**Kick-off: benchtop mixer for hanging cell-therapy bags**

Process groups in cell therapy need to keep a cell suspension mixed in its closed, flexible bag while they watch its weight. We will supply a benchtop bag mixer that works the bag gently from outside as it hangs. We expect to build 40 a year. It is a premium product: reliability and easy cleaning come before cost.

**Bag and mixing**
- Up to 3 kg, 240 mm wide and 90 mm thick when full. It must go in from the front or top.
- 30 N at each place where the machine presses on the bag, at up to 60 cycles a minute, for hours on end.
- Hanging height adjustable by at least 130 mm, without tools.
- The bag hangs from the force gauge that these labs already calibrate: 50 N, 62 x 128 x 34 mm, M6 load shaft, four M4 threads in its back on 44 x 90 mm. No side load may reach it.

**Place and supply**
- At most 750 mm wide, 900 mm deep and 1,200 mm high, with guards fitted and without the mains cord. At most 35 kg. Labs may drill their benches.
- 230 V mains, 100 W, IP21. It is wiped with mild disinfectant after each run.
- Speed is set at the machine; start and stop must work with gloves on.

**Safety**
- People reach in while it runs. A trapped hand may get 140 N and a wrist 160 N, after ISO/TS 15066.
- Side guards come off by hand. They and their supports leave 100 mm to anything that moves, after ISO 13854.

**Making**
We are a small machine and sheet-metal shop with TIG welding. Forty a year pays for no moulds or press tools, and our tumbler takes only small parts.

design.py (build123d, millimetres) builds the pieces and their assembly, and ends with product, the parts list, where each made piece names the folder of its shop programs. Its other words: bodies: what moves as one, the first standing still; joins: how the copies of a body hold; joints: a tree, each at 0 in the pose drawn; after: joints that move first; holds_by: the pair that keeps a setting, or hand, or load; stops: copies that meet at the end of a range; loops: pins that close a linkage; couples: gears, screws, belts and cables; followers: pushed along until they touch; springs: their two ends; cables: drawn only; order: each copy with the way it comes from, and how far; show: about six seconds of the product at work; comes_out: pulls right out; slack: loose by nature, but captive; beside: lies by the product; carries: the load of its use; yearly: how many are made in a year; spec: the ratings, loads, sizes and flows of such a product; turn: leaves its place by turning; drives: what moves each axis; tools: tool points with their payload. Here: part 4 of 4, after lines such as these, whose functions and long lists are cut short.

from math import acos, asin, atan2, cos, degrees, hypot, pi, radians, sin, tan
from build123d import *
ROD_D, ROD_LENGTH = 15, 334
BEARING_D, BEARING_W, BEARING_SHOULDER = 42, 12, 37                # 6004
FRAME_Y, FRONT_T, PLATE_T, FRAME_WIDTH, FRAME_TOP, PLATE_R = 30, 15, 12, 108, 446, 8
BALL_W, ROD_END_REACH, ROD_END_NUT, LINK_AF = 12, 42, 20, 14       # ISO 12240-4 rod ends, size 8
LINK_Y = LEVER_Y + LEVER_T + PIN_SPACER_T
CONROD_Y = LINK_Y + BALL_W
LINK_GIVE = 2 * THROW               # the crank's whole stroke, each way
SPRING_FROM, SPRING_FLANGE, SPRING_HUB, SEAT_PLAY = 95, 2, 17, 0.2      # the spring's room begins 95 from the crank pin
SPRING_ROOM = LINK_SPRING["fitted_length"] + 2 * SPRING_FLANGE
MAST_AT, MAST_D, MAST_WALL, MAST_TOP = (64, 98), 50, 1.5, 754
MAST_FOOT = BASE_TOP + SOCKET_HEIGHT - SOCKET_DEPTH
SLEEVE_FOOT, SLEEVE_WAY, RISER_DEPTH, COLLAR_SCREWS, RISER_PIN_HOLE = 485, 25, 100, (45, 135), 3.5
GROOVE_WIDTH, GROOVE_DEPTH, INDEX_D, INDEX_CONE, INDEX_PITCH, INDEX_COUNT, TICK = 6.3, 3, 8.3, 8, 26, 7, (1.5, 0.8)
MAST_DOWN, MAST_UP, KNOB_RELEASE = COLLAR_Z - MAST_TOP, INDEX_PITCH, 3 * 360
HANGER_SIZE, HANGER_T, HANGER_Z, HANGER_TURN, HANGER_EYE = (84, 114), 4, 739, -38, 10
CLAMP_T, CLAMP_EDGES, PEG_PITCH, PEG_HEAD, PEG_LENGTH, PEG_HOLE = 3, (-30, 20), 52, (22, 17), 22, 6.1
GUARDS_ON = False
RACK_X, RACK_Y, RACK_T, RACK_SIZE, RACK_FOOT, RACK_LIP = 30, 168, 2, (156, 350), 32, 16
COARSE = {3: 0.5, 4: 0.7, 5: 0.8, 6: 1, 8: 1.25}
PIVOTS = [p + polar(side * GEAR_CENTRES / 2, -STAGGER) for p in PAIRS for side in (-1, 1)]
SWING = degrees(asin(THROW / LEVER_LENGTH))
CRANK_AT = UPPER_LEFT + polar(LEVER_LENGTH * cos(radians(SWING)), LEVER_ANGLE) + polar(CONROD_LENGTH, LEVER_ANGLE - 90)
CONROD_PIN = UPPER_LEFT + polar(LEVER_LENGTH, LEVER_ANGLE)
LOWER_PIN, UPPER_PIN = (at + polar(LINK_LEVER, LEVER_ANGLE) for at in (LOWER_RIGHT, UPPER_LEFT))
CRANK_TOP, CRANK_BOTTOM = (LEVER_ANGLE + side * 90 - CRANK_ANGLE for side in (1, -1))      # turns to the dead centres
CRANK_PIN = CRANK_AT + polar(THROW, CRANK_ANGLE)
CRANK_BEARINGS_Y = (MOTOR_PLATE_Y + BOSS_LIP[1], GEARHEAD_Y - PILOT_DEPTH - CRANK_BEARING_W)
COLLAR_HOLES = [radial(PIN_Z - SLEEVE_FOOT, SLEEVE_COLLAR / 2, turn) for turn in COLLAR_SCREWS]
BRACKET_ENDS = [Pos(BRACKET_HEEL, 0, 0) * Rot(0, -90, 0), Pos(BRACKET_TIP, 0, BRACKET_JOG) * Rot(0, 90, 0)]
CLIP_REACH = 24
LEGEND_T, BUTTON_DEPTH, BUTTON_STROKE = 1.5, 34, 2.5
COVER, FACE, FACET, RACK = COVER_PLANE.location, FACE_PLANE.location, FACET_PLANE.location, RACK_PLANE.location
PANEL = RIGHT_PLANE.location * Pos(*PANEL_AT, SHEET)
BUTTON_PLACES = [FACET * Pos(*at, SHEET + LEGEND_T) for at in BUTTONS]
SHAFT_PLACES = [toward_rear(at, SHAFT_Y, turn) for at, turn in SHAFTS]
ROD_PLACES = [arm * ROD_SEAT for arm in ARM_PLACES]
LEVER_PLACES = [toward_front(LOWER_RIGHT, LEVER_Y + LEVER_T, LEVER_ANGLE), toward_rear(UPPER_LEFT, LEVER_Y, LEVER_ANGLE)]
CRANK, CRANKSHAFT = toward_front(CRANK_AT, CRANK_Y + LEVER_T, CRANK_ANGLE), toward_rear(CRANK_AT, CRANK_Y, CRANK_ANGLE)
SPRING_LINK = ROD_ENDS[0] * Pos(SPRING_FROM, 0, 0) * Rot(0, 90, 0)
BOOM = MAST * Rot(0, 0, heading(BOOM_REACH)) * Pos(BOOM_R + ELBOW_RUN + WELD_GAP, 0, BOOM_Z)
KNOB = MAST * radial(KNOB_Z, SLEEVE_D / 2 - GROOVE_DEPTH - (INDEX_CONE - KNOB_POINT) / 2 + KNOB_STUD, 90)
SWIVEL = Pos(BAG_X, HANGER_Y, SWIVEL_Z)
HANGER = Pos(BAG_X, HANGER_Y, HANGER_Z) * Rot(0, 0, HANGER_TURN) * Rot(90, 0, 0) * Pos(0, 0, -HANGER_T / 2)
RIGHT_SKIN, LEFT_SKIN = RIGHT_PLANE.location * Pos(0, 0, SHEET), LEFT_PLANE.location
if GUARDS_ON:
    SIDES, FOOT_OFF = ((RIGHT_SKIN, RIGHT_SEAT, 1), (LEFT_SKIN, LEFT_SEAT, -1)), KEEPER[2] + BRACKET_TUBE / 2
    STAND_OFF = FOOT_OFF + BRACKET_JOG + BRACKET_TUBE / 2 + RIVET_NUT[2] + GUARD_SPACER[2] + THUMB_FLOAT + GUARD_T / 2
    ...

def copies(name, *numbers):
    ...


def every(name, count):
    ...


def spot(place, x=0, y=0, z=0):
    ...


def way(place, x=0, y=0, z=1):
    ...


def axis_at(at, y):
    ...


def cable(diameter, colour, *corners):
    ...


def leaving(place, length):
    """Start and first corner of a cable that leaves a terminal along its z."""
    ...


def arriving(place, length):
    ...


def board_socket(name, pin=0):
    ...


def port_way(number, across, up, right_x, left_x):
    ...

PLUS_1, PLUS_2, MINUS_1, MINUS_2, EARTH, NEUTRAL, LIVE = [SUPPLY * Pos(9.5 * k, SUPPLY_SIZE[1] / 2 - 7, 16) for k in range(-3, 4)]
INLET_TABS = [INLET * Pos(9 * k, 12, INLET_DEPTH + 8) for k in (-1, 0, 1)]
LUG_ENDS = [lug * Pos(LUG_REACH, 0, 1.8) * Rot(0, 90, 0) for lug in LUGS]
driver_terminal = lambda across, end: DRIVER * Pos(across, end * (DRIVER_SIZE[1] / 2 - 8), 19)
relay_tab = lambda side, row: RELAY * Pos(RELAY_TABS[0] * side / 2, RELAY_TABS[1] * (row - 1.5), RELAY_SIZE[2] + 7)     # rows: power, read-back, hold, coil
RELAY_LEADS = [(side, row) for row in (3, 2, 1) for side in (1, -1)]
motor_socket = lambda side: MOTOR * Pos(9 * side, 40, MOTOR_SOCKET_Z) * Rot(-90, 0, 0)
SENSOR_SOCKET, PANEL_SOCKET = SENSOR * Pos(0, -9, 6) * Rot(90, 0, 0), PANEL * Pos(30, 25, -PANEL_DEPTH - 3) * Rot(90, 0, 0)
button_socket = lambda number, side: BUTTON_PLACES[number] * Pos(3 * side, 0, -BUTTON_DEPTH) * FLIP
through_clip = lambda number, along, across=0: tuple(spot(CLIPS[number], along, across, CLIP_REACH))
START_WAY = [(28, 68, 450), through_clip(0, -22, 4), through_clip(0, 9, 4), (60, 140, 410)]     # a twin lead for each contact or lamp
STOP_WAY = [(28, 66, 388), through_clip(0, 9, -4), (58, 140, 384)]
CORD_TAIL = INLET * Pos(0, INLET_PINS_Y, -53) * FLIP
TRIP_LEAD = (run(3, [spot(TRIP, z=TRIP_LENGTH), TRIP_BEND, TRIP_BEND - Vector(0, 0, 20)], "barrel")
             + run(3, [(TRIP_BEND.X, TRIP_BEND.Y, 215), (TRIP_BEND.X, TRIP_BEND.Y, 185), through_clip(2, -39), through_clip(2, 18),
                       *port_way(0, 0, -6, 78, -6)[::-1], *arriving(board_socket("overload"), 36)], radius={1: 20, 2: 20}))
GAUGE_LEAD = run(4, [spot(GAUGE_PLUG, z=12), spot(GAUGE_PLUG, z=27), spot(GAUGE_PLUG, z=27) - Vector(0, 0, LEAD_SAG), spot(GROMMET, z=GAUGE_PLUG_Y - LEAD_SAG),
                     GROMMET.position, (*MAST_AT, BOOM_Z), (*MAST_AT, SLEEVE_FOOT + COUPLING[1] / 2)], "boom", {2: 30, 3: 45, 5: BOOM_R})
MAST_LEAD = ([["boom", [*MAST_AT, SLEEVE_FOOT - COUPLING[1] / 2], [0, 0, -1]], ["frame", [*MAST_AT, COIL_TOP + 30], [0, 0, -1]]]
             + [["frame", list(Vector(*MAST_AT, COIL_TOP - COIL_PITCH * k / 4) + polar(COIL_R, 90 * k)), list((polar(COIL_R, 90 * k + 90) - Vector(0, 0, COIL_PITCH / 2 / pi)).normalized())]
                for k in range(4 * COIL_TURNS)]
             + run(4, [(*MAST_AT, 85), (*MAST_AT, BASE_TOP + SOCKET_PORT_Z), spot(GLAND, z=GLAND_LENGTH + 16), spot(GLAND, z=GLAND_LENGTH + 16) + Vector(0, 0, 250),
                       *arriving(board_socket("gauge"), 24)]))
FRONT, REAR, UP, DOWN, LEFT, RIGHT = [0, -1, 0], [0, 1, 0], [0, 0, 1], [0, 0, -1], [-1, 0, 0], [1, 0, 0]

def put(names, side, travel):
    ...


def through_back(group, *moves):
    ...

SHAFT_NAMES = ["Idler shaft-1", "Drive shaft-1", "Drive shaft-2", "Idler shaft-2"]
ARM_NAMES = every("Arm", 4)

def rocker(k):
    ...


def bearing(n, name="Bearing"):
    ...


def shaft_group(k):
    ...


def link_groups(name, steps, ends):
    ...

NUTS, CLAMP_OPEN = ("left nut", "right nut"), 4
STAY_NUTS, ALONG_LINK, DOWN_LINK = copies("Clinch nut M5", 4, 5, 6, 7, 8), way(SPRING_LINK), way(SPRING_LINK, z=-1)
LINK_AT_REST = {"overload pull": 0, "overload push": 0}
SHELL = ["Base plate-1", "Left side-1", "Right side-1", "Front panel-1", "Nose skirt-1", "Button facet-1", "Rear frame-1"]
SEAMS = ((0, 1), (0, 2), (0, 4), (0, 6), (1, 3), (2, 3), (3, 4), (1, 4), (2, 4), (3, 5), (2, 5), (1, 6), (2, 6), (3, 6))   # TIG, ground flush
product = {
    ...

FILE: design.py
    "bodies": {
        "frame": SHELL,
        "crank": ["Gearmotor shaft-1", "Crankshaft-1", *every("Crank bearing inner ring", 2), "Crank key-1", "Crank-1", "Crank clamp screw-1", "Pin spacer-1", "Rod end ball-1", "Pin screw-1"],
        "connecting rod": ["Connecting rod-1", "Plunger circlip-1", "Plunger collar-1", "Plunger screw-1", "Rod end-1", "Lock nut-1"],
        "barrel": ["Spring barrel-1", "Barrel plug-1", "Link spring-1", "Overload switch-1", "Switch nut-1", "Rod end-2", "Lock nut-2"],
        "lower seat": ["Spring seat-1"],
        "upper seat": ["Spring seat-2"],
        "link": ["Parallel link-1", *copies("Rod end", 3, 4), *copies("Lock nut", 3, 4)],
        "lower left": rocker(0),
        "lower right": rocker(1) + ["Shaft key-5", "Lever-1", "Lever clamp screw-1", "Pin spacer-2", "Pin screw-2", "Rod end ball-3"],
        "upper left": rocker(2) + ["Shaft key-6", "Lever-2", "Lever clamp screw-2", "Pin spacer-3", "Pin screw-3", "Long pin spacer-1", "Long pin screw-1", *copies("Rod end ball", 2, 4)],
        "upper right": rocker(3),
        "start cap": ["Start cap-1"],
        "stop cap": ["Stop cap-1"],
        "knob": ["Star knob-1"],
        "boom": ["Mast sleeve-1", *every("Collar screw", 2), "Riser-1", "Boom-1", "Boom grommet-1", "Gauge plate-1", "Force gauge-1", "Gauge keypad-1",
                 "Gauge display-1", "Gauge plug-1", "Lead coupling-1", "Coupling holder-1", *every("Gauge screw", 4), "Upper stem-1", "Swivel-1"],
        "hanger": ["Swivel ball-1", "Lower stem-1", "Hanger plate-1", *every("Hanger peg", 2)],
        "bag clamp": ["Clamp plate-1"],
        "left nut": ["Knurled nut-1"],
        "right nut": ["Knurled nut-2"],
    },
    # Medium threadlocker goes on the screws of the drive, the hubs and the mast, the barrel's plug, the overload switch and the guard spacers; grease on the gears and in the barrel
    "joins": [
        *[[SHELL[a], SHELL[b], "weld"] for a, b in SEAMS],
        ["Knob boss-1", "Mast-1", "weld"], ["Knob boss-2", "Mast-1", "weld"], ["Riser-1", "Boom-1", "weld"], ["Boom-1", "Gauge plate-1", "weld"],
        *[[name, "Hanger plate-1", "weld"] for name in ("Lower stem-1", *every("Hanger peg", 2))],
        *[[f"Rod-{k + 1}", name, "weld"] for k, name in enumerate(ARM_NAMES)],
        *[[name, "Base plate-1", "weld"] for name in every("Weld nut", 4) + every("Anchor nut", 2)],
        # clinch nuts and studs in stainless sheet are of the hardened kind
        *[[name, "Rear frame-1", "press"] for name in every("Clinch nut M4", 8) + copies("Clinch nut M3", 7, 8)],
        *[[f"Bearing inner ring-{n + 1}", SHAFT_NAMES[n % 4], "press"] for n in range(8)],
        *[[name, "Crankshaft-1", "press"] for name in every("Crank bearing inner ring", 2)],
        *[[name, "Seal plate-1", "press"] for name in every("Lip seal", 4)],
        *[[name, "Front frame plate-1", "press"] for name in every("Dowel", 2)],
        *[[name, "Electronics plate-1", "press"] for name in every("Clinch nut M3", 6) + every("Clinch nut M5", 3) + every("Standoff", 4)],
        ["Earth stud-4", "Rear cover-1", "press"],
        *[[name, "Mast stay-1", "press"] for name in STAY_NUTS + ["Clinch nut M5-9"]],
        *[[f"Wall nut-{n}", "Right side-1" if n < 5 else "Left side-1", "press"] for n in range(1, 9)],
        *[[f"{name}-{n}", f"Guard bracket-{(n + 1) // 2}", join] for name, join in (("Bracket nut", "crimp"), ("Bracket plug", "press")) for n in range(1, 9)],
        *[[f"Guard bracket-{n + 2}", f"Guard bracket-{n}", "rests"] for n in (1, 2) if not GUARDS_ON],
        *[[name, "Base plate-1", "press"] for name in every("Earth stud", 3) + every("Base pin", 2)],
        ["Coupling holder-1", "Mast sleeve-1", "press"], ["Lead coupling-1", "Coupling holder-1", "press"],
        ["Lever-1", "Drive shaft-1", "clamp"], ["Lever-2", "Drive shaft-2", "clamp"], ["Crank-1", "Crankshaft-1", "clamp"],
        ["Mast ring-1", "Front panel-1", "snap"],
        ["Cable clip-1", "Rear frame plate-1", "glue"], *[[name, "Electronics plate-1", "glue"] for name in copies("Cable clip", 2, 3)],
        ["Face gasket-1", "Seal plate-1", "glue"],      # self-adhesive closed-cell foam
        ["Touch screen-1", "Touch panel-1", "glue"],    # bonded by the panel's maker
        ["Boom grommet-1", "Boom-1", "press"],          # its barbs catch in the tube
        ["Gauge plug-1", "Force gauge-1", "press"], ["Cord plug-1", "Mains inlet-1", "press"],      # sprung contacts hold these, and they pull out by hand
    ],
    "joints": [
        {"name": "crank", "type": "hinge", "on": "frame", "moves": "crank", **axis_at(CRANK_AT, sum(CRANK_BEARINGS_Y) / 2), "after": LINK_AT_REST},
        {"name": "crank pin", "type": "hinge", "on": "crank", "moves": "connecting rod", **axis_at(CRANK_PIN, CONROD_Y + BALL_W / 2)},
        *[{"name": f"{body} rod", "type": "hinge", "on": "frame", "moves": body, **axis_at(at, FRAME_Y + BEARING_W / 2), "range": [-SWING, SWING]}
          for body, at in zip(("lower left", "lower right", "upper left", "upper right"), PIVOTS)],
        # The spring's preload is meant to hold both slides at 0 in all mixing, which is to be tested. They should move only when the rods are held back, by the whole stroke at the crank's dead centres.
        {"name": "overload pull", "type": "slide", "on": "connecting rod", "moves": "lower seat", "at": list(SPRING_LINK.position), "axis": ALONG_LINK, "range": [0, LINK_GIVE],
         "after": {"crank": CRANK_BOTTOM, "overload push": 0}, "holds_by": "load"},
        {"name": "overload push", "type": "slide", "on": "lower seat", "moves": "barrel", "at": list(SPRING_LINK.position), "axis": ALONG_LINK, "range": [-LINK_GIVE, 0],
         "after": {"crank": CRANK_TOP, "overload pull": 0}},
        {"name": "upper seat", "type": "slide", "on": "barrel", "moves": "upper seat", "at": list(spot(SPRING_LINK, z=SPRING_ROOM)), "axis": ALONG_LINK, "range": [-LINK_GIVE, 0]},
        {"name": "link pin", "type": "hinge", "on": "lower right", "moves": "link", **axis_at(LOWER_PIN, LINK_Y + BALL_W / 2)},
        *[{"name": name, "type": "slide", "on": "frame", "moves": f"{name} cap", "at": list(spot(place, z=1 + BUTTON_STROKE)), "axis": way(place, z=-1), "range": [0, BUTTON_STROKE]}
          for name, place in zip(("start", "stop"), BUTTON_PLACES)],
        {"name": "knob", "type": "screw", "on": "frame", "moves": "knob", "at": list(KNOB.position), "axis": REAR, "pitch": COARSE[8], "range": [0, 16 * 360], "comes_out": True},
        # It locks at seven heights, 26 apart; between them the mast's spring carries the boom's 2.4 kg. The height is set before a bag is hung.
        {"name": "mast", "type": "slide", "on": "frame", "moves": "boom", "at": [*MAST_AT, MAST_TOP], "axis": UP, "range": [-MAST_DOWN, MAST_UP],
         "after": {"knob": KNOB_RELEASE}, "holds_by": ["Star knob-1", "Mast sleeve-1"]},
        {"name": "hanger", "type": "ball", "on": "boom", "moves": "hanger", "at": list(SWIVEL.position), "axis": UP, "slack": True,
         "range": {"tilt": [-15, 15], "lean": [-15, 15], "turn": [-180, 180]}},
        *[{"name": nut, "type": "screw", "on": "hanger", "moves": nut, "at": list(spot(HANGER, side * PEG_PITCH / 2, 0, HANGER_T + CLAMP_T)), "axis": way(HANGER),
           "pitch": COARSE[6], "range": [0, 16 * 360], "comes_out": True} for nut, side in zip(NUTS, (-1, 1))],
        # Opened for the bag's seam; with both nuts off the plate comes away
        {"name": "bag clamp", "type": "slide", "on": "hanger", "moves": "bag clamp", "at": list(spot(HANGER, z=HANGER_T)), "axis": way(HANGER), "range": [0, CLAMP_OPEN],
         "after": {nut: CLAMP_OPEN / COARSE[6] * 360 for nut in NUTS}, "holds_by": ["Knurled nut-1", "Clamp plate-1"]},
    ],
    "loops": [
        {"between": ["barrel", "upper left"], **axis_at(CONROD_PIN, CONROD_Y + BALL_W / 2)},
        {"between": ["link", "upper left"], **axis_at(UPPER_PIN, LINK_Y + BALL_W / 2)},
    ],
    "couples": [
        {"follows": "lower left rod", "drive": "lower right rod", "ratio": -1, "between": ["Gear-1", "Gear-2"]},
        {"follows": "upper right rod", "drive": "upper left rod", "ratio": -1, "between": ["Gear-4", "Gear-3"]},
    ],
    "followers": [{"joint": "upper seat", "between": ["Spring seat-2", "Plunger collar-1"], "toward": 1}],
    "springs": [
        {"copy": "Link spring-1", "from": ["lower seat", list(spot(SPRING_LINK, z=SPRING_FLANGE))], "to": ["upper seat", list(spot(SPRING_LINK, z=SPRING_ROOM - SPRING_FLANGE))]},
        {"copy": "Mast spring-1", "from": ["frame", [*MAST_AT, MAST_FOOT]], "to": ["boom", [*MAST_AT, SLEEVE_FOOT]]},
    ],
    # The crank alone limits the rods' swing; nothing stops them but the linkage.
    "stops": [
        {"joint": "mast", "at": -MAST_DOWN, "between": ["Mast sleeve-1", "Mast-1"]},
        {"joint": "mast", "at": MAST_UP, "between": ["Mast sleeve-1", "Guide screw-1"]},
        {"joint": "overload pull", "at": 0, "between": ["Plunger circlip-1", "Spring seat-1"]},
        {"joint": "overload pull", "at": LINK_GIVE, "between": ["Plunger collar-1", "Spring seat-2"]},
        {"joint": "overload push", "at": 0, "between": ["Barrel plug-1", "Spring seat-1"]},
        {"joint": "overload push", "at": -LINK_GIVE, "between": ["Spring seat-2", "Spring seat-1"]},
        {"joint": "bag clamp", "at": 0, "between": ["Clamp plate-1", "Hanger plate-1"]},
        {"joint": "bag clamp", "at": CLAMP_OPEN, "between": ["Clamp plate-1", "Knurled nut-1"]},
    ],
    # 0.19 N m x 50 x 0.8 = 7.6 N m at 60 rpm, of which the gearhead is rated for 6; 30 N on each rod of the closing pair ask 3.3 N m, and 190 N in the connecting rod.
    # The crankshaft's bearings take that force, and the gearhead's none: at the spring's 300 N the front one has 710 N, of a static rating of 2900.
    # The current limit (9 N m, for starting) can't cap a pinch, as a pair closes at the crank's dead centre; the spring in the connecting rod does. It gives from 200 N.
    # The processor also compares the motor's current with the turn before, and brakes and drops the relay at 0.8 N m more; no limit rests on that.
    "drives": [{"joint": "crank", "by": ["Gearmotor-1", "Gearmotor shaft-1"], "rated": 6, "peak": 9, "speed": 360, "brake": False}],
    "tools": [{"on": "Hanger plate-1", "at": list(HANGER.position), "payload_kg": 3}],
    "carries": [{"on": ["Hanger plate-1"], "newtons": 30}],
    "beside": every("Thumb screw", 8) + every("Guard bracket", 4),
    # Rails. Mains 100-240 V, 1.7 A: cord, inlet with switch and fuse, power supply. The inlet's earth has a stud in the base to itself; supply and rear cover have theirs.
    # The inlet stays in the housing when the cover comes off; drawn out, its earth is taut at 119, after live (83) and neutral (95). The cover's bond lets it go 410 back.
    # 24 V, 6.5 A from the power supply: through the stop relay to the motor driver (3.2 A rated, limited to 4 A), and to the controller board (0.4 A).
    # 5 V, 0.5 A from the converter on the board: processor, RS-232 transceiver and force gauge.
    # Motor: three phases and Hall lead to the driver, which takes enable, speed and brake from the board's socket "driver", and gives its current back.
    # Park sensor: socket "sensor". Touch panel: 24 V and RS-232, socket "panel". Gauge: 5 V and RS-232, socket "gauge", coiled in the mast;
    # a gland in the mast's socket holds the lead, which parts at a coupling in the sleeve's foot. The coil has 1100 to give, and a lift of 300 bares the coupling;
    # before the boom goes in, a cord draws the lead's end up the mast.
    # Overload switch (socket "overload", its lead in a loop that rolls with the connecting rod), stop (socket "stop") and start with its lamp (socket "start")
    # latch the relay (socket "relay") without the processor: 24 V - overload switch - stop contact - start contact, with the relay's hold contact across it - coil.
    # Once dropped, also by a broken lead, the relay cuts the driver's supply until start is pressed; the rods coast for 0.3 s.
    # The processor can only drop it. It reads the overload switch, the second stop contact and the relay's NC contact, and allows no start while that shows a welded pole.
    # No two sockets on the board take the same plug; the plugs and the cord's wall plug are left out
    "cables": [
        cable(7, "black", *leaving(CORD_TAIL, 26), (88, 485, 3.5), (82, 520, 3.5)),
        cable(2.5, "brown", *leaving(INLET_TABS[0], 45), *arriving(LIVE, 23)),
        cable(2.5, "blue", *leaving(INLET_TABS[1], 54), *arriving(NEUTRAL, 32)),
        cable(2.5, "yellow", *leaving(INLET_TABS[2], 100), *arriving(LUG_ENDS[0], 40)),
        cable(2.5, "yellow", *leaving(LUG_ENDS[1], 14), *arriving(EARTH, 44)),
        cable(2.5, "yellow", *leaving(LUG_ENDS[2], 18), (104, 316, 410), *arriving(LUG_ENDS[3], 140)),
        cable(2.5, "red", *leaving(PLUS_2, 14), *port_way(1, 0, -4, 62, -28), *arriving(relay_tab(1, 0), 15)),
        cable(2.5, "red", *leaving(relay_tab(-1, 0), 24), *arriving(driver_terminal(-14, -1), 46)),
        cable(2.5, "black", *leaving(MINUS_1, 24), *port_way(0, 4, -3, 72, -5), *arriving(driver_terminal(-4, -1), 16)),
        cable(1.8, "red", *leaving(PLUS_1, 34), *arriving(board_socket("supply", -2), 38)),
        cable(1.8, "black", *leaving(MINUS_2, 38), *arriving(board_socket("supply", 2), 42)),
        *[cable(1.6, "orange", *leaving(board_socket("relay", 2.5 * (k - 3)), 20 + 2 * k), *port_way(1, 2.5 * (k % 3 - 1), 1 + 2.5 * (k // 3), 62 + 2 * k, -36 - 2 * k),
                *arriving(relay_tab(*tab), 23 + 2 * k)) for k, tab in enumerate(RELAY_LEADS)],
        cable(4, "grey", *leaving(board_socket("driver"), 26), *port_way(0, 0, 4, 68, -22), *arriving(driver_terminal(6, 1), 33)),
        cable(3, "black", *leaving(board_socket("sensor"), 20), *port_way(0, -4, -2, 62, RACK_X - CLIP_REACH), through_clip(1, -33), *arriving(SENSOR_SOCKET, 14)),
        {"d": 3, "finish": "black rubber", "through": TRIP_LEAD},
        cable(5, "black", *leaving(motor_socket(1), 50), (-41, 250, 220), *arriving(driver_terminal(12, -1), 36)),
        cable(4, "grey", *leaving(motor_socket(-1), 213), *arriving(driver_terminal(-10, 1), 63)),
        cable(4, "grey", *leaving(board_socket("panel"), 35), PANEL_SOCKET.position),
        *[cable(2.5, "green", *leaving(button_socket(0, side), 10), *[(x, y, z + 2 * side) for x, y, z in START_WAY], *arriving(board_socket("start", 2.5 * side), 24 + 2 * side)) for side in (-1, 1)],
        *[cable(2.5, "red", *leaving(button_socket(1, side), 10), *[(x, y, z + 2 * side) for x, y, z in STOP_WAY], *arriving(board_socket("stop", 2.5 * side), 20 + 2 * side)) for side in (-1, 1)],
        *[{"d": 4, "finish": "black rubber", "through": lead} for lead in (GAUGE_LEAD, MAST_LEAD)],
    ],
    "order": [
        {"put": ["Base plate-1"]},
        put(every("Earth stud", 3), DOWN, 18),
        put(every("Base pin", 2), DOWN, 12),
        put(every("Weld nut", 4) + every("Anchor nut", 2), UP, 10),
        {"group": "rear frame", "steps": [{"put": ["Rear frame-1"]}, put(every("Clinch nut M4", 8), way(COVER, z=-1), 5), put(copies("Clinch nut M3", 7, 8), way(COVER), 5)]},
        put("@rear frame", UP, 10),
        put("Nose skirt-1", FRONT, 190),
        put("Front panel-1", UP, 480),
        {"group": "left side", "steps": [{"put": ["Left side-1"]}, put(copies("Wall nut", 5, 6, 7, 8), way(LEFT_SKIN), 5)]},
        put("@left side", LEFT, 40),
        {"group": "right side", "steps": [{"put": ["Right side-1"]}, put(every("Wall nut", 4), way(RIGHT_SKIN, z=-1), 5)]},
        put("@right side", RIGHT, 40),
        put("Button facet-1", way(FACET), 60),
        *[step for n in range(1, 5) for step in (
            {"group": f"foot {n}", "steps": [{"put": [f"Levelling foot-{n}", f"Foot pad-{n}"]}, put(f"Foot nut-{n}", UP, 28)]}, put(f"@foot {n}", DOWN, 22))],
        *[through_back(name, [0, 0, 130], [-20, 0, 0]) for kind in ("Star washer", "Earth lug", "Earth nut") for name in every(kind, 3)],
        {"group": "stay", "steps": [{"put": ["Mast stay-1"]}, put(STAY_NUTS, way(PANEL, z=-1), 5), put("Clinch nut M5-9", FRONT, 5)]},
        through_back("@stay", [-25, 0, 0], [0, 0, -120]),
        put(every("Stay screw", 5), way(PANEL), 12),
        put("Mast ring-1", UP, 12),
        put(every("Legend plate", 2), way(FACET), 30),
        put(["Start button-1", "Start cap-1"], way(FACET), 45),
        put(["Stop button-1", "Stop cap-1"], way(FACET), 45),
        put(every("Button nut", 2), way(FACET, z=-1), 36),
        put(["Touch panel-1", "Touch screen-1"], way(PANEL), 45),
        put(every("Panel nut", 4), way(PANEL, z=-1), 40),

        *[shaft_group(k) for k in range(4)],
        {"group": "plunger", "steps": [
            {"put": ["Connecting rod-1"]}, *[put(name, ALONG_LINK, 115) for name in ("Plunger circlip-1", "Spring seat-1", "Link spring-1", "Spring seat-2")],
            put("Plunger collar-1", ALONG_LINK, 10), put("Plunger screw-1", ALONG_LINK, 24)]},
        *link_groups("connecting rod", [{"put": ["Spring barrel-1"]}, put("@plunger", DOWN_LINK, 135), put("Barrel plug-1", DOWN_LINK, 75),
                                        put("Overload switch-1", REAR, 10), put("Switch nut-1", REAR, 24)], (1, 2)),
        *link_groups("link", [{"put": ["Parallel link-1"]}], (3, 4)),
        {"group": "seal plate", "steps": [{"put": ["Seal plate-1"]}, put(every("Lip seal", 4), FRONT, 10)]},
        {"group": "rear plate", "steps": [{"put": ["Rear frame plate-1"]}, put(copies("Frame spacer", 5, 6, 7, 8), REAR, 8), put(copies("Spacer screw", 5, 6, 7, 8), FRONT, 24)]},
        {"group": "crankshaft", "steps": [
            {"put": ["Crankshaft-1"]}, put(bearing(1, "Crank bearing"), FRONT, 25), put(bearing(2, "Crank bearing"), REAR, 10), put("Crank key-1", way(CRANKSHAFT, 1, 0, 0), 8)]},
        {"group": "motor", "steps": [
            {"put": ["Motor plate-1"]}, put("@crankshaft", REAR, 50), put("Bearing ring-1", REAR, 8), put(["Gearmotor-1", "Gearmotor shaft-1"], REAR, 30), put(every("Gearhead screw", 4), FRONT, 45),
            put("Crank-1", FRONT, 16), put("Crank clamp screw-1", way(CRANK, 0, 1, 0), 28), put("Park sensor-1", RIGHT, 25), put(every("Sensor screw", 2), FRONT, 24),
            put("Pin spacer-1", FRONT, 5), put("@connecting rod", FRONT, 15), put("Pin screw-1", FRONT, 28)]},

        {"group": "drive", "steps": [
            {"put": ["Front frame plate-1"]}, put(every("Dowel", 2), FRONT, 14), *[put(f"@shaft {n}", FRONT, 115) for n in range(1, 5)],
            put("@seal plate", FRONT, 55), put(every("Frame spacer", 4), REAR, 95), put(every("Seal plate screw", 4), FRONT, 75),
            *[put(name, REAR, 92) for name in every("Gear", 4)], put(every("Gear sleeve", 4), REAR, 76),
            put("@rear plate", REAR, 36), put(every("Spacer screw", 4), REAR, 24), *[put(bearing(n), REAR, 35) for n in range(5, 9)],
            put(copies("Circlip", 5, 6, 7, 8), REAR, 22), put("Shaft key-5", way(SHAFT_PLACES[1], 1, 0, 0), 10), put("Shaft key-6", way(SHAFT_PLACES[2], 1, 0, 0), 10),
            put(every("Lever", 2), REAR, 18), *[put(f"Lever clamp screw-{k + 1}", way(place, 0, 1, 0), 32) for k, place in enumerate(LEVER_PLACES)],
            put(copies("Pin spacer", 2, 3), REAR, 5), put("@link", REAR, 15), put(copies("Pin screw", 2, 3), REAR, 28), put("Long pin spacer-1", REAR, 18),
            put("@motor", REAR, 45), put(copies("Spacer screw", 9, 10, 11, 12), REAR, 24), put("Long pin screw-1", REAR, 44), put("Face gasket-1", way(FACE), 40)]},
        through_back("@drive", [0, 45, 0], [35, 0, 25]),
        put("Face plate-1", way(FACE), 40),
        put(every("Face screw", 6), way(FACE), 14),
        put(every("Base screw", 4), DOWN, 20),
        through_back("Cable clip-1", [20, 0, 0]),
        {"group": "socket", "steps": [{"put": ["Mast socket-1"]}, put("Lead gland-1", REAR, 10)]},
        through_back("@socket", [0, 0, 115]),
        put(copies("Base screw", 5, 6, 7, 8), DOWN, 20),
        {"group": "mast", "steps": [{"put": ["Mast-1"]}, put(every("Knob boss", 2), REAR, 6)]},
        put("@mast", UP, 480),
        through_back("Mast screw-1", [0, 14, 0], [0, 0, 90]),
        put("Mast clamp screw-1", REAR, 16),
        put("Mast spring-1", UP, 690),

        {"group": "electrics", "steps": [
            {"put": ["Electronics plate-1"]}, put(every("Clinch nut M3", 6), RIGHT, 5), put(every("Clinch nut M5", 3), UP, 5), put(every("Standoff", 4), LEFT, 14),
            put(every("Grommet", 2), RIGHT, 8), put(copies("Cable clip", 2, 3), LEFT, 10), put("Power supply-1", RIGHT, 35), put(every("Supply screw", 2), LEFT, 10),
            put(["Motor driver-1", "Stop relay-1"], LEFT, 10), put(every("Unit screw", 6), LEFT, 45), put("Controller board-1", RIGHT, 10), put(every("Board screw", 4), RIGHT, 10)]},
        through_back("@electrics", [0, 0, 25], [-16, 0, 0]),
        put(every("Rack screw", 3), DOWN, 14),
        put("Mains inlet-1", way(COVER, z=-1), 42),
        put(every("Inlet screw", 2), way(COVER, z=-1), 12),
        {"group": "rear cover", "steps": [
            {"put": ["Rear cover-1"]}, put("Earth stud-4", way(COVER, z=-1), 18), *[put(f"{kind}-4", way(COVER), 16) for kind in ("Star washer", "Earth lug", "Earth nut")]]},
        put("Rear gasket-1", REAR, 30),
        put("@rear cover", REAR, 60),
        put(every("Cover screw", 8), way(COVER, z=-1), 12),
        put("Cord plug-1", way(COVER, z=-1), 24),

        *[step for k in range(4) for step in (
            {"group": f"arm {k + 1}", "steps": [{"put": [ARM_NAMES[k]]}, put(f"Rod-{k + 1}", way(ROD_PLACES[k]), 10)]},
            put(f"Arm key-{k + 1}", way(SHAFT_PLACES[k], 1, 0, 0), 8), put(f"@arm {k + 1}", FRONT, 20), put(f"Hub cap-{k + 1}", FRONT, 6), put(f"Hub screw-{k + 1}", FRONT, 20))],

        {"group": "coupling", "steps": [{"put": ["Lead coupling-1"]}, put("Coupling holder-1", UP, 36)]},
        {"group": "boom", "steps": [
            {"put": ["Riser-1"]}, put("Boom-1", way(BOOM, 1, 0, 0), 10), put("Gauge plate-1", FRONT, 10), put("Boom grommet-1", DOWN, 10),
            put("Mast sleeve-1", DOWN, 105), *[put(f"Collar screw-{k + 1}", way(place), 16) for k, place in enumerate(COLLAR_HOLES)],
            put(["Force gauge-1", "Gauge keypad-1", "Gauge display-1"], FRONT, 10), put(every("Gauge screw", 4), REAR, 16), put("Gauge plug-1", LEFT, 10),
            put("@coupling", DOWN, 40)]},
        put("@boom", UP, 310),
        put("Guide screw-1", REAR, 16),
        put("Star knob-1", REAR, 24),
        put("Upper stem-1", DOWN, 12),
        put(["Swivel-1", "Swivel ball-1"], DOWN, 12),
        {"group": "hanger", "steps": [
            {"put": ["Hanger plate-1"]}, put("Lower stem-1", UP, 30), put(every("Hanger peg", 2), way(HANGER, z=-1), 26), put("Clamp plate-1", way(HANGER), 22),
            put(every("Knurled nut", 2), way(HANGER), 18)]},
        put("@hanger", DOWN, 12),

        *[step for n in (1, 2) for step in (
            {"group": f"guard {n}", "steps": [{"put": [f"Guard panel-{n}"]}, put(copies("Thumb screw", *range(4 * n - 3, 4 * n + 1)), UP, 20),
                                              put(copies("Guard spacer", *range(4 * n - 3, 4 * n + 1)), DOWN, 12)]}, put(f"@guard {n}", UP, 40))],
        *[{"group": f"bracket {n}", "steps": [
            {"put": [f"Guard bracket-{n}"]},
            *[put(copies(name, 2 * n - 1, 2 * n), way(place, z=side), 28) for name, side in (("Bracket nut", 1), ("Bracket screw", 1), ("Retaining washer", -1))],
            *[put(f"Bracket plug-{2 * n - 1 + k}", way(place * end), 10) for k, end in enumerate(BRACKET_ENDS)]]} for n, place in enumerate(BRACKETS, 1)],
        {"group": "brackets", "steps": [{"put": ["@bracket 1"]}, *[put(f"@bracket {n}", UP, 40) for n in (2, 3, 4)]]},
        put("@brackets", REAR, 620),
    ],
    "show": [
        {"move": {"knob": KNOB_RELEASE}, "seconds": 0.6},
        {"move": {"mast": -4 * INDEX_PITCH}, "seconds": 0.8},
        {"move": {"knob": 0, "hanger.turn": -90 - HANGER_TURN}, "seconds": 0.6},
        {"move": {"start": BUTTON_STROKE}, "seconds": 0.2},
        {"move": {"start": 0}, "seconds": 0.2},
        {"move": {"crank": 1440, **LINK_AT_REST}, "seconds": 4, "steady": True},
    ],
    "spec": {"grams": 30000, "volts": 230, "watts": 100, "ip": 21,
             "loads": [{"on": "Hanger plate-1", "newtons": 30, "way": DOWN, "at": list(HANGER.position)},
                       *[{"on": f"Rod-{k + 1}", "newtons": 30, "way": [RIGHT, LEFT][1 - k % 2], "at": list(spot(ROD_PLACES[k], z=ROD_LENGTH / 2))} for k in range(4)]]},
}
